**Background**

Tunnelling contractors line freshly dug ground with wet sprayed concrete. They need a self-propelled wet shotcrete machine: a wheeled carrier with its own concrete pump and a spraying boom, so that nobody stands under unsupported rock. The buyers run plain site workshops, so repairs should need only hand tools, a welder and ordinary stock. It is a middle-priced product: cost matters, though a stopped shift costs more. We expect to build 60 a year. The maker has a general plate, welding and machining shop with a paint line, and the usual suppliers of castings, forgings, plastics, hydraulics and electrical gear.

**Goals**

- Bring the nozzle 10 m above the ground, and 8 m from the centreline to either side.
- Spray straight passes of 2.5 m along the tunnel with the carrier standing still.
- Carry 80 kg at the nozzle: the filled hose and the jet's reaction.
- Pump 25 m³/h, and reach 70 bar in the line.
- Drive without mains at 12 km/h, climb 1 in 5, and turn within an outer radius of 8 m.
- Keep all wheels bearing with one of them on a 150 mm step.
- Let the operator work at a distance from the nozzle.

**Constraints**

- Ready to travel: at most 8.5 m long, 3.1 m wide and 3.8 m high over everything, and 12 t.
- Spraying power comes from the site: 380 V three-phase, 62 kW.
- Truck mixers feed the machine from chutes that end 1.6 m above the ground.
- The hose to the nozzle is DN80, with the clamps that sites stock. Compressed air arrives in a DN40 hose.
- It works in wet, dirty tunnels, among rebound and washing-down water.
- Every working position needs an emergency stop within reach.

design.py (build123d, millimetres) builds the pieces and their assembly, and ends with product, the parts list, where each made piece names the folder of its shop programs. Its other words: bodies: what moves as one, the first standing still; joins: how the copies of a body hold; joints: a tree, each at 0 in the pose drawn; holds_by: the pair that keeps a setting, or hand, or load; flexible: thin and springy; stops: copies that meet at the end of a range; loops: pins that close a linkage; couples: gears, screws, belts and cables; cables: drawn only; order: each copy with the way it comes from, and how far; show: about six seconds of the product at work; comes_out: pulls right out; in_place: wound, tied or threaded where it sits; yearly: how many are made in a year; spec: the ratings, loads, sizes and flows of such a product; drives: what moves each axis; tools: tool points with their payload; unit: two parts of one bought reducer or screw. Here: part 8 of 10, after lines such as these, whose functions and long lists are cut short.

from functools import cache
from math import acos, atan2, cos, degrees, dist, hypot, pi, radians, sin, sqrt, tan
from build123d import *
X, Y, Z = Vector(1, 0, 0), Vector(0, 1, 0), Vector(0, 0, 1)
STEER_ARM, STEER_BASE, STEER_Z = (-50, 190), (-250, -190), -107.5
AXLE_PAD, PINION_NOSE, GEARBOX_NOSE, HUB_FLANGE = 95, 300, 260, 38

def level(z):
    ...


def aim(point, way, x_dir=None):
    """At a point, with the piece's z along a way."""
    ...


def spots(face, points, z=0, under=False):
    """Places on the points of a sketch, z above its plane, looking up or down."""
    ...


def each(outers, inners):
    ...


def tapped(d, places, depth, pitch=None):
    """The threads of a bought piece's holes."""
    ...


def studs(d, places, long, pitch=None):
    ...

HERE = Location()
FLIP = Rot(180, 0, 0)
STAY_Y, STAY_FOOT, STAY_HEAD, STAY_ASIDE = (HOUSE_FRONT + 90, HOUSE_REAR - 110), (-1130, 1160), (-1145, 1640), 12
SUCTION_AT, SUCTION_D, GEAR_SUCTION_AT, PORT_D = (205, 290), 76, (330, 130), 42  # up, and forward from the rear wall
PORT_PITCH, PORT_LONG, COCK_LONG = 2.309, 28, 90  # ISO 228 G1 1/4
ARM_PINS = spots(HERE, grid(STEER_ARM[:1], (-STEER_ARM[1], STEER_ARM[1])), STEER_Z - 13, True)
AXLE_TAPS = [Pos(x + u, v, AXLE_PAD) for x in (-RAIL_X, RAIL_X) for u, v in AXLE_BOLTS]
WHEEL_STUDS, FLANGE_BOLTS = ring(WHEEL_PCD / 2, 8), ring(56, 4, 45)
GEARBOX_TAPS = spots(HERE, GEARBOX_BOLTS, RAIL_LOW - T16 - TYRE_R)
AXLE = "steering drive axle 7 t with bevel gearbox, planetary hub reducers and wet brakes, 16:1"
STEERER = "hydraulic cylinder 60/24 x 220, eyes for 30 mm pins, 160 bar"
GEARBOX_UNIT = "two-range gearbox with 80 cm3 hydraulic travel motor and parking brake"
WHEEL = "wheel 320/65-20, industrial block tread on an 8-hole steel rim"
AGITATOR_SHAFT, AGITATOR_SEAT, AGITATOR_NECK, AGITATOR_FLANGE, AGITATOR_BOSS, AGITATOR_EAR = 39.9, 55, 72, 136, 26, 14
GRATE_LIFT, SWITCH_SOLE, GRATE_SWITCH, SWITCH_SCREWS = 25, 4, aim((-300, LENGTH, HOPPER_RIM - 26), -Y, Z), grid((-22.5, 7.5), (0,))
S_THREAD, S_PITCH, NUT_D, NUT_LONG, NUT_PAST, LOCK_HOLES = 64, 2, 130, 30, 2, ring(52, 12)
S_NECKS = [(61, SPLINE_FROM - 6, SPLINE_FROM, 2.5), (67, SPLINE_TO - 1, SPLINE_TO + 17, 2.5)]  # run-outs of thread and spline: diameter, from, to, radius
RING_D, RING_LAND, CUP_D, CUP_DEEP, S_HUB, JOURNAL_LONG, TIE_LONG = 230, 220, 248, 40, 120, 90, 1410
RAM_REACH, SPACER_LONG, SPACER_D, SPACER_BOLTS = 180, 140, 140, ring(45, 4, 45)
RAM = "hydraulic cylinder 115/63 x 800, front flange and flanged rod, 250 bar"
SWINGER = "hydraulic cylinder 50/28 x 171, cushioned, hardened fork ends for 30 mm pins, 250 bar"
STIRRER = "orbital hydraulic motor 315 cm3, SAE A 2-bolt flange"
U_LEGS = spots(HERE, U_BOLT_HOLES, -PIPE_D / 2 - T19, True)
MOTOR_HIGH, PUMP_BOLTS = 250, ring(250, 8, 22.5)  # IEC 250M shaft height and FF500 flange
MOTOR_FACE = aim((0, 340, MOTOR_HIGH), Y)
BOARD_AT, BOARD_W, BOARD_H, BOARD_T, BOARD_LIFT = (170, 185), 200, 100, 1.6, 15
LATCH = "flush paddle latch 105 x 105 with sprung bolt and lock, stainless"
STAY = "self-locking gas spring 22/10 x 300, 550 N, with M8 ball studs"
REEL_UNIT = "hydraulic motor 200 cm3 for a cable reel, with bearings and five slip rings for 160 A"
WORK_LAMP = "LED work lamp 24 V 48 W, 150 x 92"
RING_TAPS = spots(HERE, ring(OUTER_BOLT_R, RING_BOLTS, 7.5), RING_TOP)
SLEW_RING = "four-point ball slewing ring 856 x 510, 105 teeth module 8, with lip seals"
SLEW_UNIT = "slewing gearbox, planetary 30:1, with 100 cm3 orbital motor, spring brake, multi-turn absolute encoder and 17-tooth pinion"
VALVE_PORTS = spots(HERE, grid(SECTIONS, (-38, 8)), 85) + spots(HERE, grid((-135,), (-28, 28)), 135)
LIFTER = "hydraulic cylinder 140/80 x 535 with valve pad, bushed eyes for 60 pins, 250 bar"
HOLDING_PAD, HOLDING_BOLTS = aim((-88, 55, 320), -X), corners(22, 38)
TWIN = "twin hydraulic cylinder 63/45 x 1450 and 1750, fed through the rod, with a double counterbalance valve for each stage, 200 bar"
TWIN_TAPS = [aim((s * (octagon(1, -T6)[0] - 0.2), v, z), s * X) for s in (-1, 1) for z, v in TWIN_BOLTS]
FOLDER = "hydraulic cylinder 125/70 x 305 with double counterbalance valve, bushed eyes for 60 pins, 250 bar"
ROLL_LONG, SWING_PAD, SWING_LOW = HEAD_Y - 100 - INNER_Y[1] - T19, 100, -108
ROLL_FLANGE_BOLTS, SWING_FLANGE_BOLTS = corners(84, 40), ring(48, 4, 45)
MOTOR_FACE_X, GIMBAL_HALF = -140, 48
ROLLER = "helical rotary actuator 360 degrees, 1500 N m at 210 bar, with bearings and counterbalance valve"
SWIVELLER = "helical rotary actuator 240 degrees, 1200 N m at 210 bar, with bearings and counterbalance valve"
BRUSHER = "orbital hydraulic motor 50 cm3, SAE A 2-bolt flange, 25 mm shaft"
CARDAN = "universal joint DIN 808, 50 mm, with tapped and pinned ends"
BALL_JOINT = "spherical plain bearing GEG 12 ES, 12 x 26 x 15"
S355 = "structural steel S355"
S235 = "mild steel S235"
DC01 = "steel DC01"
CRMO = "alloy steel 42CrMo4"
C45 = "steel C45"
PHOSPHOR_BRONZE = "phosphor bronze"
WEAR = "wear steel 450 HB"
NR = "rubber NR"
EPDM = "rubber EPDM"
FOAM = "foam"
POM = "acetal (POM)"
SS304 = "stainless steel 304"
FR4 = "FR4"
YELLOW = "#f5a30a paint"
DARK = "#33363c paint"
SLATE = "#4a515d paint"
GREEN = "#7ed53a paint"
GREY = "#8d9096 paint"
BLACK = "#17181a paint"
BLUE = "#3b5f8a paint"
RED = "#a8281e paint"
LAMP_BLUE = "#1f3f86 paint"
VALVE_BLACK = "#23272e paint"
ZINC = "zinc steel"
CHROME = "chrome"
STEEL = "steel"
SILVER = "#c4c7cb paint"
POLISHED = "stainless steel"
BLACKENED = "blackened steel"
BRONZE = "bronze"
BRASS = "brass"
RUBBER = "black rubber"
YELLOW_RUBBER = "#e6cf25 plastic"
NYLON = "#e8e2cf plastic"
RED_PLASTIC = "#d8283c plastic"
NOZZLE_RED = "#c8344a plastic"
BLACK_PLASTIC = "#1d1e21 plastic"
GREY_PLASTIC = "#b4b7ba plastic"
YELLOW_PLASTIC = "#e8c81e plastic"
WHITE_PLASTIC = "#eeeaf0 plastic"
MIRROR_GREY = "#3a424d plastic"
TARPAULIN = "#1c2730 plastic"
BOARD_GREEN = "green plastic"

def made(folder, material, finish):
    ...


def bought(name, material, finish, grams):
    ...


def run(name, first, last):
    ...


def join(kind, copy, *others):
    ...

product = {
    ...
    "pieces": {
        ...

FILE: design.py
        "Circlip 30": bought("shaft circlip DIN 471 30 x 1.5, groove 28.6 x 1.6", "spring steel", BLACKENED, 3) | {"flexible": True},
        "Jack pin": made("jack_pin", CRMO, YELLOW),
        "Axle housing": bought(AXLE, "cast iron", DARK, 210000) | {"threads": tapped(20, AXLE_TAPS, 36) + tapped(12, [Pos(*STEER_BASE, STEER_Z - 13) * FLIP], 32)},
        "Axle pinion": bought(AXLE, "steel", DARK, 6700) | {"threads": tapped(10, spots(HERE, FLANGE_BOLTS), 16)},
        "Axle shaft": bought(AXLE, "steel", STEEL, 24000),
        "Steering knuckle": bought(AXLE, "cast iron", DARK, 28000) | {"threads": tapped(12, ARM_PINS, 32)},
        "Wheel hub": bought(AXLE, "cast iron", DARK, 45000) | {"threads": tapped(20, spots(HERE, WHEEL_STUDS), HUB_FLANGE)},
        "Tie rod": bought(AXLE, "steel", DARK, 9000),
        "Steering barrel": bought(STEERER, "steel", DARK, 3800),
        "Steering rod": bought(STEERER, "steel", CHROME, 2000),
        "Pin washer": made("pin_washer", S355, ZINC),
        "Rim": bought(WHEEL, "steel", SILVER, 42000),
        "Tyre": bought(WHEEL, "rubber", RUBBER, 62000),
        "Axle hanger": made("axle_hanger", S355, DARK),
        "Trunnion bush": made("trunnion_bush", PHOSPHOR_BRONZE, BRONZE),
        "Bolt M20x80": {"bought": "ISO4017 M20x80"},
        "Travel gearbox": bought(GEARBOX_UNIT, "cast iron", DARK, 125000) | {"threads": tapped(16, GEARBOX_TAPS, 34)},
        "Gearbox output": bought(GEARBOX_UNIT, "steel", DARK, 18000) | {"threads": tapped(10, each([aim((0, s * GEARBOX_NOSE, 0), s * Y) for s in (-1, 1)], spots(HERE, FLANGE_BOLTS)), 16)},
        "Propeller shaft": bought("propeller shaft 1400 with two cardan joints, 3500 N m", "steel", DARK, 22000),
        "Bolt M10x25": {"bought": "ISO4017 M10x25"},
        "Water box rear": made("water_box_rear", S355, YELLOW),
        "Cylinder socket": made("cylinder_socket", S355, YELLOW),
        "Water box trough": made("water_box_trough", S235, YELLOW),
        "Water box stay": made("water_box_stay", S355, GREY),
        "Water box front": made("water_box_front", S355, YELLOW),
        "Weld nut M12": bought("round-base weld nut M12 x 1", "steel", STEEL, 20) | {"threads": tapped(12, [level(12)], 12, 1)},
        "Ram barrel": bought(RAM, "steel", DARK, 45000),
        "Ram rod": bought(RAM, "steel", CHROME, 34000) | {"threads": tapped(12, spots(HERE, SPACER_BOLTS, RAM_REACH), 20)},
        "Bolt M16x45": {"bought": "ISO4017 M16x45"},
        "Spacer tube": made("spacer_tube", S355, DARK),
        "Spacer flange": made("spacer_flange", S355, DARK),
        "Bolt M12x35": {"bought": "ISO4017 M12x35"},
        "Piston cup": bought("concrete piston DN180, polyurethane on a flanged steel core", "polyurethane rubber", RED_PLASTIC, 8000) | {"threads": tapped(12, spots(HERE, SPACER_BOLTS, under=True), 24)},
        "Concrete cylinder": made("concrete_cylinder", S355, CHROME),
        "Hopper front": made("hopper_front", S355, YELLOW),

        "Shaft boss": made("shaft_boss", S355, YELLOW),
        "Hopper trough": made("hopper_trough", S235, YELLOW),
        "Hopper back": made("hopper_back", S355, YELLOW),
        "Agitator boss": made("agitator_boss", S355, YELLOW),
        "Gate rail": made("gate_rail", S235, YELLOW),
        "Port ring": made("port_ring", WEAR, STEEL),
        "Port O-ring": bought("O-ring 190 x 4, NBR 90", "rubber", RUBBER, 10),
        "Wear plate": made("wear_plate", WEAR, STEEL),
        "Bolt M12x45": {"bought": "ISO4017 M12x45"},
        "Shaft bush": made("shaft_bush", PHOSPHOR_BRONZE, BRONZE),
        "Shaft seal": bought("rod seal with wiper lip 80 x 90 x 10, NBR", "rubber", RUBBER, 14),
        "Tie bolt": bought("stud M20 x 1410, grade 8.8", "steel", ZINC, 3400) | {"threads": studs(20, [HERE, level(60 - TIE_LONG)], 60)},
        "Nut M20": {"bought": "ISO4032 M20"},
        "S-tube arm": made("s_tube_arm", S355, GREY),
        "S-tube shaft": made("s_tube_shaft", CRMO, STEEL) | {"threads": studs(S_THREAD, [FLIP], S_NECKS[0][1], S_PITCH)},
        "S-tube inlet": made("s_tube_inlet", S355, GREY),
        "S-tube slant": made("s_tube_slant", S355, GREY),
        "S-tube outlet": made("s_tube_outlet", S355, GREY),
        "S-tube gusset": made("s_tube_gusset", S355, GREY),
        "Spring cup": made("spring_cup", S355, GREY),
        "Rubber spring": made("rubber_spring", NR, RUBBER),
        "Cutting ring": made("cutting_ring", WEAR, STEEL),
        "Outlet plate": made("outlet_plate", S355, YELLOW),
        "Proximity switch": bought("inductive proximity switch M12 x 1, 110 long, range 4 mm, 24 V PNP, IP68, with lock nut", "brass", SILVER, 80) | {"threads": studs(12, [level(30)], 107, 1)},
        "Bolt M16x35": {"bought": "ISO4017 M16x35"},
        "Swing lever": made("swing_lever", S355, YELLOW),
        "Swing bush": bought("self-lubricating bush 30 x 38 x 50, high-tensile bronze with graphite plugs", "bronze", BRONZE, 160),
        "Drawing nut": made("drawing_nut", CRMO, STEEL) | {"threads": tapped(S_THREAD, [level(NUT_LONG)], NUT_LONG, S_PITCH)},
        "Swing barrel": bought(SWINGER, "steel", DARK, 4800),
        "Swing rod": bought(SWINGER, "steel", CHROME, 3600),
        "Swing pin": made("swing_pin", CRMO, ZINC),
        "Lever guard": made("lever_guard", DC01, YELLOW),
        "Lever guard cheek": made("lever_guard_cheek", DC01, YELLOW),
        "Water box cover": made("water_box_cover", DC01, YELLOW),
        "Agitator tube": made("agitator_tube", S355, GREY),
        "Agitator paddle": made("agitator_paddle", S355, GREY),
        "Agitator seal": bought("grease-purged shaft seal with wiper lip 40 x 55 x 10, NBR", "rubber", RUBBER, 14),
        "Agitator stub": made("agitator_stub", C45, CHROME),
        "Agitator housing": made("agitator_housing", S355, YELLOW),
        "Agitator bush": made("agitator_bush", PHOSPHOR_BRONZE, BRONZE),
        "Agitator motor": bought(STIRRER, "cast iron", DARK, 8000),
        "Agitator drive shaft": bought(STIRRER, "steel", STEEL, 1200) | {"threads": tapped(16, [aim((0, 20, -40 - AGITATOR_BOSS), Y)], 28)},
        "Gate seal": made("gate_seal", FOAM, RUBBER),
        "Bottom gate": made("bottom_gate", S235, YELLOW),
        "Grate buffer": bought("rubber mount 40 x 25, M10 stud and M10 socket", "rubber", RUBBER, 75) | {"threads": studs(10, [HERE], 18) + tapped(10, [level(GRATE_LIFT)], 20)},
        "Safety switch": bought("inductive safety switch, two channels, range 20 mm, 24 V, IP69K", "zinc", GREY, 300),
        "Hopper grate": made("hopper_grate", S235, YELLOW),
        "Grate vibrator": bought("vibrator motor 24 V 200 W", "aluminium", DARK, 6000),
        "Bolt M8x20": {"bought": "ISO4017 M8x20"},
        "Outlet bearing": made("outlet_bearing", S355, YELLOW),
        "Pipe collar": made("pipe_collar", S355, YELLOW),
        "Outlet seal": bought("U-ring 170 x 190 x 12, NBR", "rubber", RUBBER, 60),
        "Outlet bush": made("outlet_bush", PHOSPHOR_BRONZE, BRONZE),
        "Grease nipple": bought("cone-head lubricator, M8 coarse", "steel", ZINC, 5) | {"threads": studs(8, [HERE], 8)},
        "Outlet elbow": bought("concrete pipe elbow DN150, 90 degrees, R275, manganese steel, with collars, 85 bar", "cast steel", YELLOW, 11000),
        "Reducer": bought("concrete taper pipe DN150 to DN80 x 785, hardened inside, with collars, 85 bar", "steel", YELLOW, 14500),
        "Return elbow": bought("concrete pipe elbow DN80, 90 degrees, with extension and collars, manganese steel, 85 bar", "cast steel", YELLOW, 8800),
        "Rear pipe": made("rear_pipe", S355, YELLOW),
        "Long pipe": made("long_pipe", S355, YELLOW),
        "Front pipe": made("front_pipe", S355, YELLOW),
        "Pipe elbow": bought("concrete pipe elbow DN80, 45 degrees, with collars", "cast steel", YELLOW, 2600),
        "Hose tail": bought("hose tail DN80 with swaged ferrule, 85 bar", "steel", SILVER, 3500),
        "Clamp half": bought("two-bolt pipe clamp DN80 with gasket, one half", "cast steel", YELLOW, 900),
        "Wide clamp half": bought("two-bolt pipe clamp DN150 with gasket, one half", "cast steel", YELLOW, 1400),
        "Bolt M12x55": {"bought": "ISO4017 M12x55", "finish": YELLOW},
        "Nut M12": {"bought": "ISO4032 M12", "finish": YELLOW},
        "U-bolt": bought("U-bolt M12 for 89 pipe", "steel", BLACKENED, 280) | {"threads": studs(12, each(U_LEGS, [level(14)]), 40)},
        "Pump motor": bought("IEC foot and flange motor 250M B35, 55 kW, 1480 rpm, 380 V 103 A", "cast iron", BLUE, 385000) | {"threads": tapped(16, spots(MOTOR_FACE, PUMP_BOLTS), 22)},
        "Bolt M20x50": {"bought": "ISO4017 M20x50"},
        "Pump stack": bought("axial piston pump 180 cm3, limited to 50 kW, with tandem gear pump, bell housing and coupling, SAE D", "cast iron", DARK, 133000),
        "Diesel power pack": bought("four-cylinder diesel 60 kW 2200 rpm on its skid, with radiator, silencer, 24 V alternator, energise-to-run fuel solenoid, travel pump with charge filter and flushing valve, and gear pumps for steering and standby, SAE 3", "cast iron", RED, 535000),
        "Oil cooler": bought("two-circuit air-blast oil cooler 15 kW with cold bypass and 24 V fan", "aluminium", BLACK, 28000),
        "Return filter": bought("tank-top return filter 10 um, 400 L/min, with 1.5 bar bypass, filler and breather", "aluminium", SILVER, 4000),
        "Cleaning cover": bought("tank cleaning cover 220 with NBR gasket, filler-breather and dipstick", "aluminium", SILVER, 1300),
        "Suction valve": bought("suction shut-off flap DN80 with lockable lever, SAE 3 inch flange with O-ring, and elbow with beaded 76 hose tail and two bolt clamps", "steel", DARK, 5200),
        "Ball valve": bought("ball valve DN32 with lockable lever, G1 1/4 male to 24 degree cone 35L", "steel", ZINC, 1200) | {"threads": studs(PORT_D, [HERE], 20, PORT_PITCH)},
        "Dosing pump": bought("peristaltic accelerator pump 60 to 600 L/h, 12 bar, 380 V 1.5 kW, with magnetic flowmeter", "cast iron", BLUE, 48000),
        "Wash pump": bought("high-pressure wash pump 14 L/min, 140 bar, 380 V 4 kW", "aluminium", BLUE, 42000),
        "Battery": bought("battery 24 V 100 Ah in its tray, with isolator, 250 A starter fuse and 60 A fuse", "lead", BLACK_PLASTIC, 52000),
        "Grease pump": bought("central grease pump 2 L, 24 V", "aluminium", RED, 6000),
        "Fuel tank": bought("diesel tank 80 L with cap and gauge", "steel", BLACK, 24000),
        "Pump valve block": bought("manifold with 24 V solenoid valves for rams, S-tube, agitator, jacks and reel, reliefs, a normally open valve that unloads all pumps and dumps the accumulator, and check valves for a standby inlet", "steel", DARK, 55000),
        "Accumulator": bought("bladder accumulator 10 L, 330 bar, on its stand", "steel", RED, 36000),
        "Seat": bought("sprung operator's seat with belt", "steel", BLACK_PLASTIC, 24000),
        "Steering column": bought("steering column with orbitrol, key switch, direction lever and 360 wheel", "steel", BLACK_PLASTIC, 14000),
        "Pedal unit": bought("brake and throttle pedal valve", "steel", BLACK, 7000),
        "Brake valve block": bought("brake charging valve with two 0.75 L accumulators, and 24 V valves for parking brake and range", "steel", VALVE_BLACK, 16000),
        "Cabinet shell": made("cabinet_shell", DC01, GREY),
        "Cabinet side": made("cabinet_side", DC01, GREY),
        "Cabinet frame": made("cabinet_frame", S235, GREY),
        "Entry plate": bought("membrane cable entry plate 760 x 84, EPDM on a stiff core, IP65", "rubber", RUBBER, 950),
        "Isolator": bought("main isolator 3-pole 160 A, with extension shaft", "plastic", GREY_PLASTIC, 1200),
        "Breaker": bought("earth-leakage breaker 125 A with phase relay", "plastic", GREY_PLASTIC, 2200),
        "Motor starter": bought("star-delta starter 55 kW with overload, a current relay that locks out the wash pump above 90 A, motor breakers and contactors for the small pumps, fuses for the supply, 24 V coils", "plastic", GREY_PLASTIC, 7000),
        "Power supply": bought("power supply 380 V to 24 V 40 A", "aluminium", SILVER, 1800),
        "Controller": bought("PLC 24 V with 16 PWM outputs, and 16 switched outputs on a supply terminal of their own", "plastic", GREY_PLASTIC, 1400),
        "Safety relay": bought("modular safety relay 24 V with six two-channel inputs, monitored reset and five 16 A safety outputs", "plastic", YELLOW_PLASTIC, 1200),
        "Radio receiver": bought("radio remote receiver 24 V, eight proportional and sixteen switched channels, stop relay and aerial socket, with its belt-worn transmitter, two batteries and charger", "plastic", RED_PLASTIC, 1800),
        "Terminal strip": bought("terminal rail, 16 three-level terminals with fuses", "plastic", GREY_PLASTIC, 500),
        "Board spacer": bought("hexagon spacer M4 x 15, male and female", "brass", BRASS, 5) | {"threads": studs(4, [HERE], 6) + tapped(4, [level(BOARD_LIFT)], 9)},
        "Valve driver board": made("valve_driver_board", FR4, BOARD_GREEN),
        "Screw M4x8": {"bought": "ISO7380 M4x8"},
        "Bolt M8x16": {"bought": "ISO4017 M8x16"},
        "Stop button": bought("mushroom emergency stop for thick panels, M22, two opening contacts, IP67", "plastic", RED_PLASTIC, 50) | {"threads": studs(22, [HERE], 50)},
        "Wash coupling": bought("bulkhead coupling M22 x 1.5 for the wash lance, self-sealing", "brass", BRASS, 150) | {"threads": studs(22, [HERE], 35)},
        "Selector switch": bought("latching selector switch 22 mm, 24 V 10 A, IP67", "plastic", BLACK_PLASTIC, 50) | {"threads": studs(22, [HERE], 25)},
        "Button nut": bought("lock nut M22 x 1.5", "brass", BRASS, 10) | {"threads": tapped(22, [level(5)], 5)},
        "Deck trim": bought("edge trim for 8 mm plate, EPDM", "rubber", RUBBER, 60),
        "Wall trim": bought("edge trim for 3 mm sheet, EPDM", "rubber", RUBBER, 45),
        "Cabinet cover": made("cabinet_cover", DC01, GREY),
        "Cover gasket": made("cover_gasket", EPDM, RUBBER),
        "Isolator handle": bought("door-coupling rotary handle with cover interlock, IP65", "plastic", RED_PLASTIC, 110) | {"threads": studs(22, [HERE], 14)},
        "Operator panel": bought("touch panel 5.7 inch for a 22 mm hole, 24 V 7 W, IP65", "plastic", BLACK_PLASTIC, 400) | {"threads": studs(22, [HERE], 25)},
        "Aerial": bought("through-hole radio aerial 433 MHz with gasket, IP67", "plastic", BLACK_PLASTIC, 150) | {"threads": studs(22, [HERE], 16)},
        "Screw M6x12": {"bought": "ISO7380 M6x12"},
        "Cabinet door": made("cabinet_door", DC01, YELLOW),
        "Door rib": made("door_rib", S235, YELLOW),
        "Stay lug": made("stay_lug", S235, YELLOW),
        "Louvred door": made("louvred_door", DC01, YELLOW),
        "Door louvre": made("door_louvre", DC01, DARK),
        "Ball stud": bought(STAY, "steel", ZINC, 15) | {"threads": studs(8, [level(STAY_ASIDE + 10)], 10)},
        "Stay barrel": bought(STAY, "steel", BLACK, 300),
        "Stay rod": bought(STAY, "steel", CHROME, 270),
        "Cabinet bay lid": made("cabinet_bay_lid", DC01, YELLOW),
        "Motor bay lid": made("motor_bay_lid", DC01, YELLOW),
        "Paddle latch": bought(LATCH, "stainless steel", CHROME, 300),
        "Latch bolt": bought(LATCH, "stainless steel", CHROME, 50),
        "Canopy roof": made("canopy_roof", DC01, SLATE),
        "Canopy rib": made("canopy_rib", S235, SLATE),
        "Canopy post": made("canopy_post", S235, SLATE),
        "Tab plate": made("tab_plate", S235, SLATE),
        "Reel back disc": made("reel_back_disc", S235, GREEN),
        "Reel drum": made("reel_drum", S235, GREEN),
        "Reel disc": made("reel_disc", DC01, GREEN),
        "Reel handle": made("reel_handle", S235, GREEN),
        "Reel spoke": made("reel_spoke", S235, GREEN),
        "Reel rim": made("reel_rim", S235, GREEN),
        "Mains cable": bought("trailing cable 3 x 35 + 2 x 16 mm2, 60 m, 380 V", "rubber", YELLOW_RUBBER, 125000),
        "Reel drive": bought(REEL_UNIT, "cast iron", GREEN, 30000),
        "Reel hub": bought(REEL_UNIT, "steel", GREEN, 5600),
        "Grille frame": made("grille_frame", SS304, POLISHED),
        "Grille slat": made("grille_slat", SS304, POLISHED),
        "Air elbow": bought("butt-weld elbow DN32", "steel", ZINC, 190),
        "Air return pipe": made("air_return_pipe", S235, ZINC),
        "Air coupling": bought("union DN32, weld end", "steel", ZINC, 850),
        "Air valve": bought("ball valve DN40, 16 bar, weld end and hose tail", "stainless steel", CHROME, 2200),
        "Air gauge": bought("pressure gauge 63 mm, 0 to 16 bar, back entry M12", "stainless steel", CHROME, 200) | {"threads": studs(12, [HERE], 12)},
        "Head lamp": bought(WORK_LAMP, "aluminium", SILVER, 900) | {"threads": tapped(8, [FLIP], 20)},
        "Mirror arm": made("mirror_arm", S235, BLACK),
        "Mirror": bought("truck mirror 300 x 190 with arm clamp", "plastic", MIRROR_GREY, 1100),
        "Water tank": bought("horizontal polyethylene tank 100 L", "HDPE", WHITE_PLASTIC, 7000),
        "Water tank cap": bought("horizontal polyethylene tank 100 L", "HDPE", BLACK_PLASTIC, 200),
        "Accelerator tank": bought("square polyethylene tank 130 L", "HDPE", WHITE_PLASTIC, 9000),
        "Accelerator tank cap": bought("square polyethylene tank 130 L", "HDPE", RED_PLASTIC, 200),
        "Drive plate": made("drive_plate", S355, YELLOW),
        "Slew drive": bought(SLEW_UNIT, "cast iron", BLACK, 46000),
        "Slew pinion": bought(SLEW_UNIT, "steel", BLACKENED, 14000),
        "Slew inner ring": bought(SLEW_RING, "steel", BLACKENED, 72000),
        "Slew gear ring": bought(SLEW_RING, "steel", BLACKENED, 118000) | {"threads": tapped(16, RING_TAPS, 40)},
        "Bolt M16x100": {"bought": "ISO4017 M16x100"},
        "Ring guard": made("ring_guard", DC01, YELLOW),
        "Pinion guard": made("pinion_guard", DC01, YELLOW),
        "Turret base": made("turret_base", S355, YELLOW),
        "Turret side": made("turret_side", S355, YELLOW),
        "Turret back": made("turret_back", S355, YELLOW),
        "Turret front": made("turret_front", S355, YELLOW),
        "Buttress gusset": made("buttress_gusset", S355, YELLOW),
        "Buttress": made("buttress", S355, YELLOW),
        "Shoulder boss": made("shoulder_boss", S355, YELLOW),
        "Lift lug": made("lift_lug", S355, YELLOW),
        "Slew flag": made("slew_flag", S235, YELLOW),
        "Slew dog": made("slew_dog", S355, YELLOW),
        "Shelf bracket": made("shelf_bracket", S235, YELLOW),
        "Valve shelf": made("valve_shelf", S235, YELLOW),
        "Bolt M16x60": {"bought": "ISO4017 M16x60", "finish": YELLOW},
        "Valve bank": bought("eight-section proportional valve bank, load sensing, 24 V 1.2 A a coil", "cast iron", VALVE_BLACK, 26000) | {"threads": tapped(16, VALVE_PORTS, 14)},
        "Valve fitting": bought("hose fitting 24 degree cone, M16", "steel", ZINC, 80) | {"threads": studs(16, [HERE], 12)},
        "Junction box": bought("junction box 110 x 70 with 24 terminals, IP66", "aluminium", BLACK_PLASTIC, 500),
        "Lift barrel": bought(LIFTER, "steel", YELLOW, 55000) | {"threads": tapped(8, spots(HOLDING_PAD, HOLDING_BOLTS), 14)},
        "Lift rod": bought(LIFTER, "steel", CHROME, 40000),
        "Holding valve": bought("counterbalance valve, flange mounted, 60 L/min, 350 bar", "steel", ZINC, 2800),
        "Link pin": made("link_pin", CRMO, YELLOW),
        "Circlip 60": bought("shaft circlip DIN 471 60 x 2, groove 57 x 2.15", "spring steel", BLACKENED, 14) | {"flexible": True},
        "Boom hub": made("boom_hub", S355, YELLOW),
        "Boom side": made("boom_side", S355, YELLOW),
        "Nose plate": made("nose_plate", S355, YELLOW),
        "Boom belly": made("boom_belly", S355, YELLOW),
        "Boom top": made("boom_top", S355, YELLOW),
        "Nose cover": made("nose_cover", S355, YELLOW),
        "Boom doubler": made("boom_doubler", S355, YELLOW),
        "Fold cheek": made("fold_cheek", S355, YELLOW),
        "Cylinder boss": made("cylinder_boss", S355, YELLOW),
        "Stay block": made("stay_block", S355, YELLOW),
        "Nose boss": made("nose_boss", S355, YELLOW),
        "Oil pipe clamp": made("oil_pipe_clamp", S235, YELLOW),
        "Oil pipe": made("oil_pipe", S235, YELLOW),
        "Boom pipe bracket": made("boom_pipe_bracket", S235, YELLOW),
        "Boom pipe": made("boom_pipe", S355, YELLOW),
        "Shoulder bush": made("shoulder_bush", PHOSPHOR_BRONZE, BRONZE),
        "Shoulder pin": made("shoulder_pin", CRMO, YELLOW),
        "Shoulder keeper": made("shoulder_keeper", S355, YELLOW),
        "Boom pin": made("boom_pin", CRMO, YELLOW),
        "Pin keeper": made("pin_keeper", S355, YELLOW),
        "Inner half": made("inner_half", S355, YELLOW),
        "Tip flange": made("tip_flange", S355, YELLOW),
        "Hose bulkhead": made("hose_bulkhead", S235, YELLOW),
        "Slide pad": made("slide_pad", POM, NYLON),
        "Countersunk M6x16": {"bought": "ISO10642 M6x16"},
        "Middle half": made("middle_half", S355, YELLOW),
        "Middle tail": made("middle_tail", S355, YELLOW),
        "Middle collar": made("middle_collar", S355, YELLOW),
        "Hose lug": made("hose_lug", S235, YELLOW),
        "Pad insert": bought("knurled press-in insert M8, 11 x 10", "brass", BRASS, 4) | {"threads": tapped(8, [HERE], 10)},
        "Twin barrel": bought(TWIN, "steel", BLACK, 45000) | {"threads": tapped(10, TWIN_TAPS, 20)},
        "Barrel guide": made("barrel_guide", POM, NYLON),
        "Heel rod": bought(TWIN, "steel", CHROME, 20000),
        "Tip rod": bought(TWIN, "steel", CHROME, 24000),
        "Tip pin": made("tip_pin", CRMO, ZINC),
        "Outer half": made("outer_half", S355, YELLOW),
        "Outer collar": made("outer_collar", S355, YELLOW),
        "Saddle plate": made("saddle_plate", S355, YELLOW),
        "Saddle floor": made("saddle_floor", S355, YELLOW),
        "Saddle far end": made("saddle_far_end", S355, YELLOW),
        "Saddle near end": made("saddle_near_end", S355, YELLOW),
        "Saddle top": made("saddle_top", S355, YELLOW),
        "Knuckle cheek": made("knuckle_cheek", S355, YELLOW),
        "Pivot hub": made("pivot_hub", S355, YELLOW),
        "Forearm doubler": made("forearm_doubler", S355, YELLOW),
        "Heel plate": made("heel_plate", DC01, YELLOW),
        "Tray bearer": made("tray_bearer", S235, YELLOW),
        "Hose tray": made("hose_tray", DC01, YELLOW),
        "Lamp post": made("lamp_post", S235, YELLOW),
        "Lamp bar": made("lamp_bar", S235, YELLOW),
        "Lamp stand": made("lamp_stand", S235, YELLOW),
        "Pin bush": made("pin_bush", PHOSPHOR_BRONZE, BRONZE),
        "Work lamp": bought(WORK_LAMP, "aluminium", LAMP_BLUE, 900) | {"threads": tapped(8, [FLIP], 20)},
        "Rocker arm": made("rocker_arm", S355, YELLOW),
        "Link web": made("link_web", S355, YELLOW),
        "Link plate": made("link_plate", S355, YELLOW),
        "Link bush": made("link_bush", PHOSPHOR_BRONZE, BRONZE),
        "Elbow barrel": bought(FOLDER, "steel", YELLOW, 58000),
        "Elbow rod": bought(FOLDER, "steel", CHROME, 30000),
        "Boom elbow": bought("concrete pipe elbow DN80, 70 degrees, with collars", "cast steel", YELLOW, 2600),
        "Roll actuator": bought(ROLLER, "steel", VALVE_BLACK, 20000),
        "Roll flange": bought(ROLLER, "steel", VALVE_BLACK, 9000) | {"threads": tapped(10, spots(HERE, ROLL_FLANGE_BOLTS, ROLL_LONG), 20)},
        "Swing actuator": bought(SWIVELLER, "steel", VALVE_BLACK, 18000),
        "Swing flange": bought(SWIVELLER, "steel", VALVE_BLACK, 7000) | {"threads": tapped(10, spots(HERE, SWING_FLANGE_BOLTS, SWING_LOW, True), 20)},
        "Head plate": made("head_plate", S355, GREY),
        "Motor lug": made("motor_lug", S355, GREY),
        "Gimbal lug": made("gimbal_lug", S355, GREY),
        "Brush motor": bought(BRUSHER, "cast iron", GREY, 4500),
        "Brush shaft": bought(BRUSHER, "steel", STEEL, 600),
        "Eccentric": made("eccentric", S355, GREY),
        "Nozzle pipe": made("nozzle_pipe", S355, GREY),
        "Front leg": made("front_leg", S355, GREY),
        "Rear leg": made("rear_leg", S355, GREY),
        "Mixing body": made("mixing_body", S355, GREY),
        "Air tail": bought("hose tail DN32, weld end", "steel", GREY, 200),
        "Inlet elbow": bought("wear-resistant elbow DN80, 75 degrees, with hose tail", "steel", GREY, 4500),
        "Injection ring": made("injection_ring", SS304, STEEL),
        "Nozzle": bought("polyurethane shotcrete nozzle DN80 to 45, with clamp collar", "polyurethane", NOZZLE_RED, 1100),
        "Nozzle clamp half": bought("two-bolt nozzle clamp DN80, one half", "cast steel", GREY, 900),
        "Check valve": bought("non-return valve M10 with hose tail, 316 stainless", "stainless steel", CHROME, 80) | {"threads": studs(10, [HERE], 10)},
        "Ball seat": bought(BALL_JOINT, "steel", STEEL, 15),
        "Ball": bought(BALL_JOINT, "steel", STEEL, 25),
        "Holder yoke": bought(CARDAN, "steel", BLACKENED, 400) | {"threads": tapped(16, [level(-GIMBAL_HALF) * FLIP], 25)},
        "Gimbal cross": bought(CARDAN, "steel", STEEL, 140),
        "Yoke pin": bought("spring pin ISO 8752 8 x 24", "spring steel", BLACKENED, 7),
        "Ball spacer": made("ball_spacer", C45, ZINC),
        "Tarpaulin": bought("PVC-coated tarpaulin with ties", "fabric", TARPAULIN, 4000),
    },
    "bodies": {
        "frame": ["Rail-1"],
        "door 1": ["Hinge door leaf-1", "Hinge door leaf-2", "Locker door-1", "Weld nut M6-1", "Weld nut M6-2", "Paddle latch-1", "Screw M6x12-47", "Screw M6x12-48"],
        "door 2": ["Hinge door leaf-3", "Hinge door leaf-4", "Locker door-2", "Weld nut M6-3", "Weld nut M6-4", "Paddle latch-2", "Screw M6x12-49", "Screw M6x12-50"],
        "door 3": ["Hinge door leaf-5", "Hinge door leaf-6", "Locker door-3", "Weld nut M6-5", "Weld nut M6-6", "Paddle latch-3", "Screw M6x12-51", "Screw M6x12-52"],
        "door 4": ["Hinge door leaf-7", "Hinge door leaf-8", "Locker door-4", "Weld nut M6-7", "Weld nut M6-8", "Paddle latch-4", "Screw M6x12-53", "Screw M6x12-54"],
        "door 5": ["Hinge door leaf-9", "Hinge door leaf-10", "Locker door-5", "Weld nut M6-9", "Weld nut M6-10", "Paddle latch-5", "Screw M6x12-55", "Screw M6x12-56"],
        "door 6": ["Hinge door leaf-11", "Hinge door leaf-12", "Locker door-6", "Weld nut M6-11", "Weld nut M6-12", "Paddle latch-6", "Screw M6x12-57", "Screw M6x12-58"],
        "door 7": ["Hinge door leaf-13", "Hinge door leaf-14", "Locker door-7", "Weld nut M6-13", "Weld nut M6-14", "Paddle latch-7", "Screw M6x12-59", "Screw M6x12-60"],
        "door 8": ["Hinge door leaf-15", "Hinge door leaf-16", "Locker door-8", "Weld nut M6-15", "Weld nut M6-16", "Paddle latch-8", "Screw M6x12-61", "Screw M6x12-62"],
        "door 9": ["Hinge door leaf-17", "Hinge door leaf-18", "Cabinet door-1", "Door rib-1", "Stay lug-1", "Weld nut M6-39", "Weld nut M6-40", "Ball stud-2", "Paddle latch-9", "Screw M6x12-63", "Screw M6x12-64"],
        "door 10": ["Hinge door leaf-19", "Hinge door leaf-20", "Louvred door-1", *run("Door louvre", 1, 7), "Door rib-2", "Stay lug-2", "Weld nut M6-41", "Weld nut M6-42", "Ball stud-4", "Paddle latch-10", "Screw M6x12-65", "Screw M6x12-66"],
        "door 11": ["Hinge door leaf-21", "Hinge door leaf-22", "Hatch-1", "Weld nut M6-17", "Weld nut M6-18", "Paddle latch-11", "Screw M6x12-67", "Screw M6x12-68"],
        "leg 1": ["Outrigger foot-1", "Foot lug-1", "Foot lug-2", "Outrigger leg-1", "Jack rod-1", "Foot pin-1", "Circlip 30-1"],
        "leg 2": ["Outrigger foot-2", "Foot lug-3", "Foot lug-4", "Outrigger leg-2", "Jack rod-2", "Foot pin-2", "Circlip 30-2"],
        "leg 3": ["Outrigger foot-3", "Foot lug-5", "Foot lug-6", "Outrigger leg-3", "Jack rod-3", "Foot pin-3", "Circlip 30-3"],
        "leg 4": ["Outrigger foot-4", "Foot lug-7", "Foot lug-8", "Outrigger leg-4", "Jack rod-4", "Foot pin-4", "Circlip 30-4"],
        "rear axle": ["Axle housing-2", "Pin washer-10", "Bolt M12x35-10"],
        "drive line": ["Axle pinion-1", "Axle pinion-2", "Gearbox output-1", "Propeller shaft-1", "Propeller shaft-2", *run("Bolt M10x25", 5, 20)],
        "axle shaft 1": ["Axle shaft-1"],
        "axle shaft 2": ["Axle shaft-2"],
        "knuckle 1": ["Steering knuckle-1", "Pin washer-1", "Pin washer-2", "Bolt M12x35-1", "Bolt M12x35-2"],
        "knuckle 2": ["Steering knuckle-2", "Pin washer-3", "Pin washer-4", "Bolt M12x35-3", "Bolt M12x35-4"],
        "knuckle 3": ["Steering knuckle-3", "Pin washer-5", "Pin washer-6", "Bolt M12x35-5", "Bolt M12x35-6"],
        "knuckle 4": ["Steering knuckle-4", "Pin washer-7", "Pin washer-8", "Bolt M12x35-7", "Bolt M12x35-8"],
        "wheel 1": ["Wheel hub-1", "Rim-1", "Tyre-1", *run("Bolt M20x50", 1, 8)],
        "wheel 2": ["Wheel hub-2", "Rim-2", "Tyre-2", *run("Bolt M20x50", 9, 16)],
        "wheel 3": ["Wheel hub-3", "Rim-3", "Tyre-3", *run("Bolt M20x50", 17, 24)],
        "wheel 4": ["Wheel hub-4", "Rim-4", "Tyre-4", *run("Bolt M20x50", 25, 32)],
        "tie rod 1": ["Tie rod-1"],
        "tie rod 2": ["Tie rod-2"],
        "steering barrel 1": ["Steering barrel-1"],
        "steering barrel 2": ["Steering barrel-2"],
        "steering rod 1": ["Steering rod-1"],
        "steering rod 2": ["Steering rod-2"],
        "piston 1": ["Ram rod-1", "Spacer tube-1", "Spacer flange-1", "Spacer flange-2", *run("Bolt M12x35", 11, 14), "Piston cup-1", *run("Bolt M12x35", 19, 22)],
        "piston 2": ["Ram rod-2", "Spacer tube-2", "Spacer flange-3", "Spacer flange-4", *run("Bolt M12x35", 15, 18), "Piston cup-2", *run("Bolt M12x35", 23, 26)],
        "s-tube": ["S-tube arm-1", "S-tube shaft-1", "S-tube inlet-1", "S-tube slant-1", "S-tube outlet-1", "S-tube gusset-1", "Spring cup-1", "Rubber spring-1", "Cutting ring-1", "Swing lever-1", "Swing bush-2", "Drawing nut-1", "Bolt M12x45-5", "Bolt M12x45-6", "Bolt M20x80-13"],
        "swing barrel": ["Swing barrel-1", "Swing pin-1", "Circlip 30-9"],
        "swing rod": ["Swing rod-1", "Swing pin-2", "Circlip 30-10"],
        "agitator": ["Agitator tube-1", *run("Agitator paddle", 1, 4), "Agitator stub-1", "Agitator drive shaft-1", "Bolt M16x35-9", "Bolt M16x35-10"],
        "gate": ["Bottom gate-1"],
        "stay 1 barrel": ["Stay barrel-1"],
        "stay 1 rod": ["Stay rod-1"],
        "stay 2 barrel": ["Stay barrel-2"],
        "stay 2 rod": ["Stay rod-2"],
        "latch 1": ["Latch bolt-1"],
        "latch 2": ["Latch bolt-2"],
        "latch 3": ["Latch bolt-3"],
        "latch 4": ["Latch bolt-4"],
        "latch 5": ["Latch bolt-5"],
        "latch 6": ["Latch bolt-6"],
        "latch 7": ["Latch bolt-7"],
        "latch 8": ["Latch bolt-8"],
        "latch 9": ["Latch bolt-9"],
        "latch 10": ["Latch bolt-10"],
        "latch 11": ["Latch bolt-11"],
        "reel": ["Reel back disc-1", "Reel drum-1", "Reel disc-1", "Reel handle-1", *run("Screw M6x12", 69, 76), *run("Reel spoke", 1, 16), "Reel rim-1", "Reel rim-2", "Mains cable-1", "Reel hub-1", *run("Bolt M10x25", 25, 30)],
        "slew pinion": ["Slew pinion-1"],
        "turret": ["Slew gear ring-1", "Turret base-1", "Turret side-1", "Turret side-2", "Turret back-1", "Turret front-1", *run("Buttress gusset", 1, 4), "Buttress-1", "Buttress-2", "Shoulder boss-1", "Shoulder boss-2", "Lift lug-1", "Lift lug-2", "Slew flag-1", "Slew flag-2", "Slew dog-1", "Shelf bracket-1", "Shelf bracket-2", "Valve shelf-1", *run("Bolt M16x60", 1, 24), "Valve bank-1", *run("Valve fitting", 1, 18), *run("Bolt M8x20", 63, 66), "Junction box-1", "Screw M6x12-93", "Screw M6x12-94", "Link pin-1", "Circlip 60-1", "Circlip 60-2", "Shoulder pin-1", "Shoulder keeper-1", "Bolt M10x25-31", "Bolt M10x25-32"],
        "lift barrel": ["Lift barrel-1", "Holding valve-1", *run("Bolt M8x20", 67, 70)],
        "lift rod": ["Lift rod-1"],
        "boom": ["Boom hub-1", "Boom side-1", "Boom side-2", "Nose plate-1", "Nose plate-2", "Boom belly-1", "Boom top-1", "Nose cover-1", "Boom doubler-1", "Boom doubler-2", "Fold cheek-1", "Fold cheek-2", *run("Cylinder boss", 1, 4), "Stay block-6", "Stay block-7", *run("Nose boss", 1, 4), *run("Oil pipe clamp", 1, 3), *run("Oil pipe", 1, 12), "Boom pipe bracket-1", "Boom pipe bracket-2", "Boom pipe-1", "Pipe collar-7", "Pipe collar-8", "U-bolt-6", "U-bolt-7", *run("Nut M12", 27, 30), "Shoulder bush-1", "Shoulder bush-2", "Grease nipple-4", "Boom pin-1", "Pin keeper-1", "Bolt M8x20-71", "Bolt M8x20-72", *run("Boom pin", 2, 4), *run("Pin keeper", 2, 4), *run("Bolt M8x20", 78, 83), "Boom elbow-1", "Hose tail-2", "Hose tail-3", *run("Clamp half", 13, 18), *run("Bolt M12x55", 23, 28), *run("Nut M12", 31, 36), "Tarpaulin-1"],
        "inner": ["Inner half-1", "Inner half-2", "Tip flange-1", "Hose bulkhead-1", *run("Slide pad", 5, 12), *run("Countersunk M6x16", 13, 36), "Tip rod-1", "Tip pin-1", "Circlip 30-11", "Roll actuator-1", *run("Bolt M12x35", 35, 38)],
        "middle": ["Middle half-1", "Middle half-2", "Middle tail-1", "Middle tail-2", "Middle collar-1", "Middle collar-2", "Hose lug-1", *run("Slide pad", 13, 20), *run("Countersunk M6x16", 37, 60), *run("Slide pad", 21, 28), *run("Pad insert", 1, 16), "Pad insert-33", "Pad insert-34", *run("Bolt M8x16", 21, 36), "Twin barrel-1", "Barrel guide-1", "Bolt M8x20-73", "Bolt M8x20-74", *run("Bolt M10x25", 33, 40)],
        "forearm": ["Heel rod-1", "Outer half-1", "Outer half-2", "Outer collar-1", "Outer collar-2", "Saddle plate-1", "Saddle plate-2", "Hose lug-2", "Saddle floor-1", "Saddle far end-1", "Saddle near end-1", "Saddle top-1", "Knuckle cheek-1", "Knuckle cheek-2", "Pivot hub-1", "Forearm doubler-1", "Heel plate-1", "Tray bearer-1", "Tray bearer-2", "Hose tray-1", "Lamp post-1", "Lamp bar-1", "Lamp stand-1", "Pin bush-1", "Pin bush-2", "Grease nipple-5", "Jack pin-5", "Circlip 30-12", *run("Slide pad", 29, 36), *run("Pad insert", 17, 32), *run("Bolt M8x16", 37, 52), *run("Work lamp", 1, 3), *run("Bolt M8x20", 75, 77), "Link pin-3", "Circlip 60-5", "Circlip 60-6"],
        "rocker": ["Pivot hub-2", "Rocker arm-1", "Rocker arm-2", "Pin bush-3", "Pin bush-4", "Grease nipple-6", "Link pin-2", "Circlip 60-3", "Circlip 60-4"],
        "link": ["Link web-1", "Link plate-1", "Link plate-2", *run("Link bush", 1, 4), *run("Grease nipple", 7, 10)],
        "elbow barrel": ["Elbow barrel-1"],
        "elbow rod": ["Elbow rod-1"],
        "roll": ["Roll flange-1", "Swing actuator-1", *run("Bolt M10x25", 41, 44)],
        "head": ["Swing flange-1", "Head plate-1", "Motor lug-1", "Gimbal lug-1", *run("Bolt M10x25", 45, 48), "Brush motor-1", "Bolt M12x35-39", "Bolt M12x35-40", "Holder yoke-2", "Yoke pin-3", "Yoke pin-4", "Bolt M16x35-20"],
        "crank": ["Brush shaft-1", "Eccentric-1", "Bolt M8x20-84", "Ball-1", "Ball spacer-1", "Bolt M12x45-7"],
        "holder": ["Nozzle pipe-1", "Front leg-1", "Rear leg-1", "Mixing body-1", "Air tail-1", "Inlet elbow-1", "Injection ring-1", "Nozzle-1", "Nozzle clamp half-1", "Nozzle clamp half-2", "Bolt M12x55-29", "Bolt M12x55-30", "Nut M12-37", "Nut M12-38", "Check valve-1", "Ball seat-1", "Holder yoke-1", "Yoke pin-1", "Yoke pin-2", "Bolt M16x35-19"],
        "cross": ["Gimbal cross-1"],
    },
    # Welds are MAG fillets, with butt welds in the pipes and telescope; the stainless grille is TIG welded
    # Every screw and nut is set with thread locker, which also seals those that enter the oil tank and the hopper
    "joins": [
        *join("weld", "Cross member-1", "Rail-2", "Rail-1"),
        *join("weld", "Cross member-2", "Rail-2", "Rail-1"),
        *join("weld", "Cross member-3", "Rail-2", "Rail-1"),
        *join("weld", "Cross member-4", "Rail-2", "Rail-1"),
        *join("weld", "Cross member-5", "Rail-2", "Rail-1"),
        *join("weld", "Front plate-1", "Rail-2", "Rail-1"),
        *join("weld", "Rear plate-1", "Rail-2", "Rail-1"),
        *join("weld", "Outrigger sleeve-1", "Front plate-1"),
        *join("weld", "Outrigger sleeve-2", "Front plate-1"),
        *join("weld", "Outrigger sleeve-3", "Rear plate-1"),
        *join("weld", "Outrigger sleeve-4", "Rear plate-1"),
        *join("weld", "Sleeve collar-1", "Outrigger sleeve-1"),
        *join("weld", "Sleeve collar-2", "Outrigger sleeve-2"),
        *join("weld", "Sleeve collar-3", "Outrigger sleeve-3"),
        *join("weld", "Sleeve collar-4", "Outrigger sleeve-4"),
        *join("weld", "Sleeve cap-1", "Outrigger sleeve-1"),
        *join("weld", "Sleeve cap-2", "Outrigger sleeve-2"),
        *join("weld", "Sleeve cap-3", "Outrigger sleeve-3"),
        *join("weld", "Sleeve cap-4", "Outrigger sleeve-4"),
        *join("weld", "Bulkhead-1", "Outrigger sleeve-1", "Rail-1"),
        *join("weld", "Bulkhead-2", "Outrigger sleeve-2", "Rail-2"),
        *join("weld", "Bulkhead-3", "Outrigger sleeve-3", "Rail-1"),
        *join("weld", "Bulkhead-4", "Outrigger sleeve-4", "Rail-2"),
        *join("weld", "Sill-1", "Bulkhead-1", "Bulkhead-3"),
        *join("weld", "Sill-2", "Bulkhead-2", "Bulkhead-4"),
        *join("weld", "Deck bearer-1", "Rail-1", "Sill-1"),
        *join("weld", "Deck bearer-2", "Rail-2", "Sill-2"),
        *join("weld", "Deck bearer-3", "Rail-1", "Sill-1"),
        *join("weld", "Deck bearer-4", "Rail-2", "Sill-2"),
        *join("weld", "Deck bearer-5", "Rail-1", "Sill-1"),
        *join("weld", "Deck bearer-6", "Rail-2", "Sill-2"),
        *join("weld", "Deck bearer-7", "Rail-1", "Sill-1"),
        *join("weld", "Deck bearer-8", "Rail-2", "Sill-2"),
        *join("weld", "Deck bearer-9", "Rail-1", "Sill-1"),
        *join("weld", "Deck bearer-10", "Rail-2", "Sill-2"),
        *join("weld", "Deck bearer-11", "Rail-1", "Sill-1"),
        *join("weld", "Deck bearer-12", "Rail-2", "Sill-2"),
        *join("weld", "Axle stool-1", "Rail-1"),
        *join("weld", "Axle stool-2", "Rail-2"),
        *join("weld", "Hanger cheek-1", "Rail-1"),
        *join("weld", "Hanger cheek-2", "Rail-2"),
        *join("weld", "Axle seat-1", "Axle stool-1"),
        *join("weld", "Axle seat-2", "Axle stool-2"),
        *join("weld", "Gearbox bearer-1", "Rail-1", "Rail-2"),
        *join("weld", "Front cheek-1", "Sill-1", "Bulkhead-1", "Front plate-1"),
        *join("weld", "Front cheek-2", "Sill-2", "Bulkhead-2", "Front plate-1"),
        *join("weld", "Front skirt-1", "Sill-1", "Front cheek-1"),
        *join("weld", "Front skirt-2", "Sill-2", "Front cheek-2"),
        *join("weld", "Rear skirt-1", "Sill-1", "Front skirt-1"),
        *join("weld", "Rear skirt-2", "Sill-2", "Front skirt-2"),
        *join("weld", "Rear cheek-1", "Sill-1", "Bulkhead-3", "Rear plate-1", "Rear skirt-1"),
        *join("weld", "Rear cheek-2", "Sill-2", "Bulkhead-4", "Rear plate-1", "Rear skirt-2"),
        *join("weld", "Locker keeper-1", "Front skirt-1"),
        *join("weld", "Locker keeper-2", "Front skirt-1"),
        *join("weld", "Locker keeper-3", "Rear skirt-1"),
        *join("weld", "Locker keeper-4", "Rear skirt-1"),
        *join("weld", "Locker keeper-5", "Front skirt-2"),
        *join("weld", "Locker keeper-6", "Front skirt-2"),
        *join("weld", "Locker keeper-7", "Rear skirt-2"),
        *join("weld", "Locker keeper-8", "Rear skirt-2"),
        *join("weld", "Hinge frame leaf-1", "Front skirt-1"),
        *join("weld", "Hinge frame leaf-2", "Front skirt-1"),
        *join("weld", "Hinge frame leaf-3", "Front skirt-1"),
        *join("weld", "Hinge frame leaf-4", "Front skirt-1"),
        *join("weld", "Hinge frame leaf-5", "Rear skirt-1"),
        *join("weld", "Hinge frame leaf-6", "Rear skirt-1"),
        *join("weld", "Hinge frame leaf-7", "Rear skirt-1"),
        *join("weld", "Hinge frame leaf-8", "Rear skirt-1"),
        *join("weld", "Hinge frame leaf-9", "Front skirt-2"),
        *join("weld", "Hinge frame leaf-10", "Front skirt-2"),
        *join("weld", "Hinge frame leaf-11", "Front skirt-2"),
        *join("weld", "Hinge frame leaf-12", "Front skirt-2"),
        *join("weld", "Hinge frame leaf-13", "Rear skirt-2"),
        *join("weld", "Hinge frame leaf-14", "Rear skirt-2"),
        *join("weld", "Hinge frame leaf-15", "Rear skirt-2"),
        *join("weld", "Hinge frame leaf-16", "Rear skirt-2"),
        *join("weld", "Locker door-1", "Hinge door leaf-2", "Hinge door leaf-1"),
        *join("weld", "Locker door-2", "Hinge door leaf-4", "Hinge door leaf-3"),
        *join("weld", "Locker door-3", "Hinge door leaf-6", "Hinge door leaf-5"),
        *join("weld", "Locker door-4", "Hinge door leaf-8", "Hinge door leaf-7"),
        *join("weld", "Locker door-5", "Hinge door leaf-9", "Hinge door leaf-10"),
        *join("weld", "Locker door-6", "Hinge door leaf-12", "Hinge door leaf-11"),
        *join("weld", "Locker door-7", "Hinge door leaf-14", "Hinge door leaf-13"),
        *join("weld", "Locker door-8", "Hinge door leaf-16", "Hinge door leaf-15"),
        *join("weld", "Weld nut M6-1", "Locker door-1"),
        *join("weld", "Weld nut M6-2", "Locker door-1"),
        *join("weld", "Weld nut M6-3", "Locker door-2"),
        *join("weld", "Weld nut M6-4", "Locker door-2"),
        *join("weld", "Weld nut M6-5", "Locker door-3"),
        *join("weld", "Weld nut M6-6", "Locker door-3"),
        *join("weld", "Weld nut M6-7", "Locker door-4"),
        *join("weld", "Weld nut M6-8", "Locker door-4"),
        *join("weld", "Weld nut M6-9", "Locker door-5"),
        *join("weld", "Weld nut M6-10", "Locker door-5"),
        *join("weld", "Weld nut M6-11", "Locker door-6"),
        *join("weld", "Weld nut M6-12", "Locker door-6"),
        *join("weld", "Weld nut M6-13", "Locker door-7"),
        *join("weld", "Weld nut M6-14", "Locker door-7"),
        *join("weld", "Weld nut M6-15", "Locker door-8"),
        *join("weld", "Weld nut M6-16", "Locker door-8"),
        *join("weld", "Locker tub-1", "Front skirt-1"),
        *join("weld", "Locker tub-2", "Front skirt-2"),
        *join("weld", "Locker tub-3", "Rear skirt-1"),
        *join("weld", "Locker tub-4", "Rear skirt-2"),
        *join("weld", "Locker floor-1", "Locker tub-1", "Front skirt-1"),
        *join("weld", "Locker floor-2", "Locker tub-2", "Front skirt-2"),
        *join("weld", "Locker floor-3", "Locker tub-3", "Rear skirt-1"),
        *join("weld", "Locker floor-4", "Locker tub-4", "Rear skirt-2"),
        *join("weld", "Front deck-1", "Cross member-2", "Cross member-1", "Rail-2", "Rail-1"),
        *join("weld", "Rear deck-1", "Deck bearer-12", "Deck bearer-11", "Rail-1", "Rail-2"),
        *join("weld", "Cab deck-1", "Cross member-3", "Deck bearer-2", "Deck bearer-1", "Deck bearer-4"),
        *join("weld", "Engine deck-1", "Cross member-4", "Deck bearer-6", "Deck bearer-5", "Sill-2"),
        *join("weld", "Tank deck-1", "Deck bearer-9", "Deck bearer-8", "Deck bearer-7", "Deck bearer-10", "Rail-1", "Rail-2", "Cross member-5", "Rear deck-1"),
        *join("weld", "Pedestal wall-1", "Front deck-1"),
        *join("weld", "Pedestal wall-2", "Front deck-1", "Pedestal wall-1"),
        *join("weld", "Pedestal wall-3", "Front deck-1", "Pedestal wall-2"),
        *join("weld", "Pedestal wall-4", "Front deck-1", "Pedestal wall-3", "Pedestal wall-1"),
        *join("weld", "Pedestal top-1", "Pedestal wall-4", "Pedestal wall-3", "Pedestal wall-2", "Pedestal wall-1"),
        *join("weld", "Knee plate-1", "Pedestal top-1", "Pedestal wall-1"),
        *join("weld", "Knee plate-2", "Pedestal top-1", "Pedestal wall-1"),
        *join("weld", "Pedestal top-1", *run("Stay block", 1, 4)),
        *join("weld", "Pedestal tube-1", "Pedestal top-1"),
        *join("weld", "Ring seat-1", "Pedestal tube-1"),
        *join("weld", "Guard bracket-1", "Ring seat-1"),
        *join("weld", "Guard bracket-2", "Ring seat-1"),
        *join("weld", "Guard bracket-3", "Ring seat-1"),
        *join("weld", "Guard bracket-4", "Ring seat-1"),
        *join("weld", "Switch bracket-1", "Pedestal top-1"),
        *join("weld", "Housing front-1", "Cab deck-1"),
        *join("weld", "Hatch frame-1", "Cab deck-1"),
        *join("weld", "Cabinet bay shell-1", "Housing front-1", "Cab deck-1", "Engine deck-1"),
        *join("weld", "Motor bay shell-1", "Cabinet bay shell-1", "Engine deck-1", "Tank deck-1"),
        *join("weld", "Housing rear-1", "Motor bay shell-1", "Tank deck-1"),
        *join("weld", "Locker keeper-9", "Cabinet bay shell-1"),
        *join("weld", "Locker keeper-10", "Motor bay shell-1"),
        *join("weld", "Hatch keeper-1", "Hatch frame-1"),
        *join("weld", "Stay foot-1", "Cab deck-1"),
        *join("weld", "Stay foot-2", "Tank deck-1"),
        *join("weld", "Hinge frame leaf-17", "Cabinet bay shell-1"),
        *join("weld", "Hinge frame leaf-18", "Cabinet bay shell-1"),
        *join("weld", "Hinge frame leaf-19", "Motor bay shell-1"),
        *join("weld", "Hinge frame leaf-20", "Motor bay shell-1"),
        *join("weld", "Hatch frame leaf-1", "Hatch frame-1"),
        *join("weld", "Hatch frame leaf-2", "Hatch frame-1"),
        *join("weld", "Hatch-1", "Hinge door leaf-22", "Hinge door leaf-21"),
        *join("weld", "Weld nut M6-17", "Hatch-1"),
        *join("weld", "Weld nut M6-18", "Hatch-1"),
        *join("weld", "Front louvre-1", "Hatch frame-1"),
        *join("weld", "Front louvre-2", "Hatch frame-1"),
        *join("weld", "Front louvre-3", "Hatch frame-1"),
        *join("weld", "Front louvre-4", "Hatch frame-1"),
        *join("weld", "Front louvre-5", "Hatch frame-1"),
        *join("weld", "Cabinet bay wall-1", "Hatch frame-1", "Cab deck-1"),

        *join("weld", "Motor bay wall-1", "Cabinet bay wall-1", "Housing rear-1", "Engine deck-1", "Tank deck-1"),
        *join("weld", "Weld nut M6-19", "Cabinet bay shell-1"),
        *join("weld", "Weld nut M6-20", "Cabinet bay shell-1"),
        *join("weld", "Weld nut M6-21", "Cabinet bay shell-1"),
        *join("weld", "Weld nut M6-22", "Cabinet bay wall-1"),
        *join("weld", "Weld nut M6-23", "Cabinet bay wall-1"),
        *join("weld", "Weld nut M6-24", "Cabinet bay wall-1"),
        *join("weld", "Weld nut M6-25", "Motor bay shell-1"),
        *join("weld", "Weld nut M6-26", "Motor bay shell-1"),
        *join("weld", "Weld nut M6-27", "Motor bay shell-1"),
        *join("weld", "Weld nut M6-28", "Motor bay wall-1"),
        *join("weld", "Weld nut M6-29", "Motor bay wall-1"),
        *join("weld", "Weld nut M6-30", "Motor bay wall-1"),
        *join("weld", "Cab front-1", "Cab deck-1", "Hatch frame-1"),
        *join("weld", "Dash-1", "Cab front-1", "Cabinet bay wall-1"),
        *join("weld", "Front pillar-1", "Dash-1"),
        *join("weld", "Front pillar-2", "Dash-1"),
        *join("weld", "Rear pillar-1", "Cab deck-1"),
        *join("weld", "Rear pillar-2", "Cab deck-1"),
        *join("weld", "Cab roof-1", "Front pillar-2", "Front pillar-1", "Rear pillar-2", "Rear pillar-1"),
        *join("weld", "Roof cheek-1", "Rear pillar-1", "Front pillar-1", "Cab roof-1"),
        *join("weld", "Roof cheek-2", "Rear pillar-2", "Front pillar-2", "Cab roof-1"),
        *join("weld", "Cab back-1", "Rear pillar-1", "Rear pillar-2"),
        *join("weld", "Grab handle-1", "Rear pillar-2"),
        *join("weld", "Step stringer-1", "Cab deck-1", "Front skirt-2", "Cab step-1", "Cab step-2"),
        *join("weld", "Step stringer-2", "Cab deck-1", "Front skirt-2", "Cab step-1", "Cab step-2"),
        *join("weld", "Motor bed-1", "Engine deck-1"),
        *join("weld", "Motor bed-2", "Engine deck-1"),
        *join("weld", "Engine bed-1", "Engine deck-1"),
        *join("weld", "Engine bed-2", "Engine deck-1"),
        *join("weld", "Oil tank shell-1", "Tank deck-1", "Rear deck-1"),
        *join("weld", "Suction port-1", "Oil tank shell-1"),
        *join("weld", "Weld socket-1", "Oil tank shell-1"),
        *join("weld", "Weld socket-2", "Oil tank shell-1"),
        *join("weld", "Tank baffle-1", "Oil tank shell-1"),
        *join("weld", "Oil tank side-1", "Weld socket-6"),
        *join("weld", "Oil tank side-1", "Oil tank shell-1", "Tank deck-1"),
        *join("weld", "Oil tank end-1", "Oil tank shell-1", "Oil tank side-1", "Tank deck-1"),
        *join("weld", "Oil tank end-2", "Oil tank shell-1", "Oil tank side-1", "Rear deck-1"),
        *join("weld", "Weld socket-3", "Oil tank end-1"),
        *join("weld", "Weld socket-4", "Oil tank end-2"),
        *join("weld", "Weld socket-5", "Oil tank side-1"),
        *join("weld", "Oil tank lid-1", "Oil tank end-2", "Oil tank side-1", "Oil tank end-1", "Oil tank shell-1"),
        *join("weld", "Knee plate-3", "Rail-1", "Tank deck-1"),
        *join("weld", "Knee plate-4", "Rail-1", "Rear deck-1"),
        *join("weld", "Post plate-1", "Tank deck-1"),
        *join("weld", "Post plate-2", "Tank deck-1", "Rear deck-1"),
        *join("weld", "Rest post-1", "Post plate-1"),
        *join("weld", "Rest cradle-1", "Rest rib-1", "Rest rib-2"),
        *join("weld", "Reel post-1", "Post plate-2"),
        *join("weld", "Post plate-3", "Reel post-1"),
        *join("weld", "Guide post-1", "Rear deck-1"),
        *join("weld", "Guide post-2", "Rear deck-1"),
        *join("weld", "Guide bar-1", "Guide post-2", "Guide post-1"),
        *join("weld", "Guide bar-2", "Guide post-2", "Guide post-1"),
        *join("weld", "Guide bar-3", "Guide post-2", "Guide post-1"),
        *join("weld", "Guide brace-1", "Rear deck-1", "Guide post-1"),
        *join("weld", "Guide brace-2", "Rear deck-1", "Guide post-2"),
        *join("weld", "Swing lug-1", "Rear deck-1"),
        *join("weld", "Stay block-5", "Rear plate-1", "Swing lug-1", "Rear deck-1"),
        *join("weld", "Tank cradle-1", "Front deck-1"),
        *join("weld", "Tank cradle-2", "Front deck-1"),
        *join("weld", "Tab plate-1", "Front deck-1"),
        *join("weld", "Tab plate-2", "Front deck-1"),
        *join("weld", "Tab plate-3", "Front deck-1"),
        *join("weld", "Tab plate-4", "Front deck-1"),
        *join("weld", "Bracket stay-1", "Outrigger sleeve-1", "Front deck-1", "Front cheek-1"),
        *join("weld", "Bracket stay-2", "Sill-1", "Cab deck-1", "Front skirt-1"),
        *join("weld", "Bracket stay-3", "Sill-1", "Cab deck-1", "Front skirt-1"),
        *join("weld", "Bracket stay-4", "Sill-1", "Tank deck-1", "Rear skirt-1"),
        *join("weld", "Bracket stay-5", "Outrigger sleeve-3", "Rear deck-1", "Rear cheek-1"),
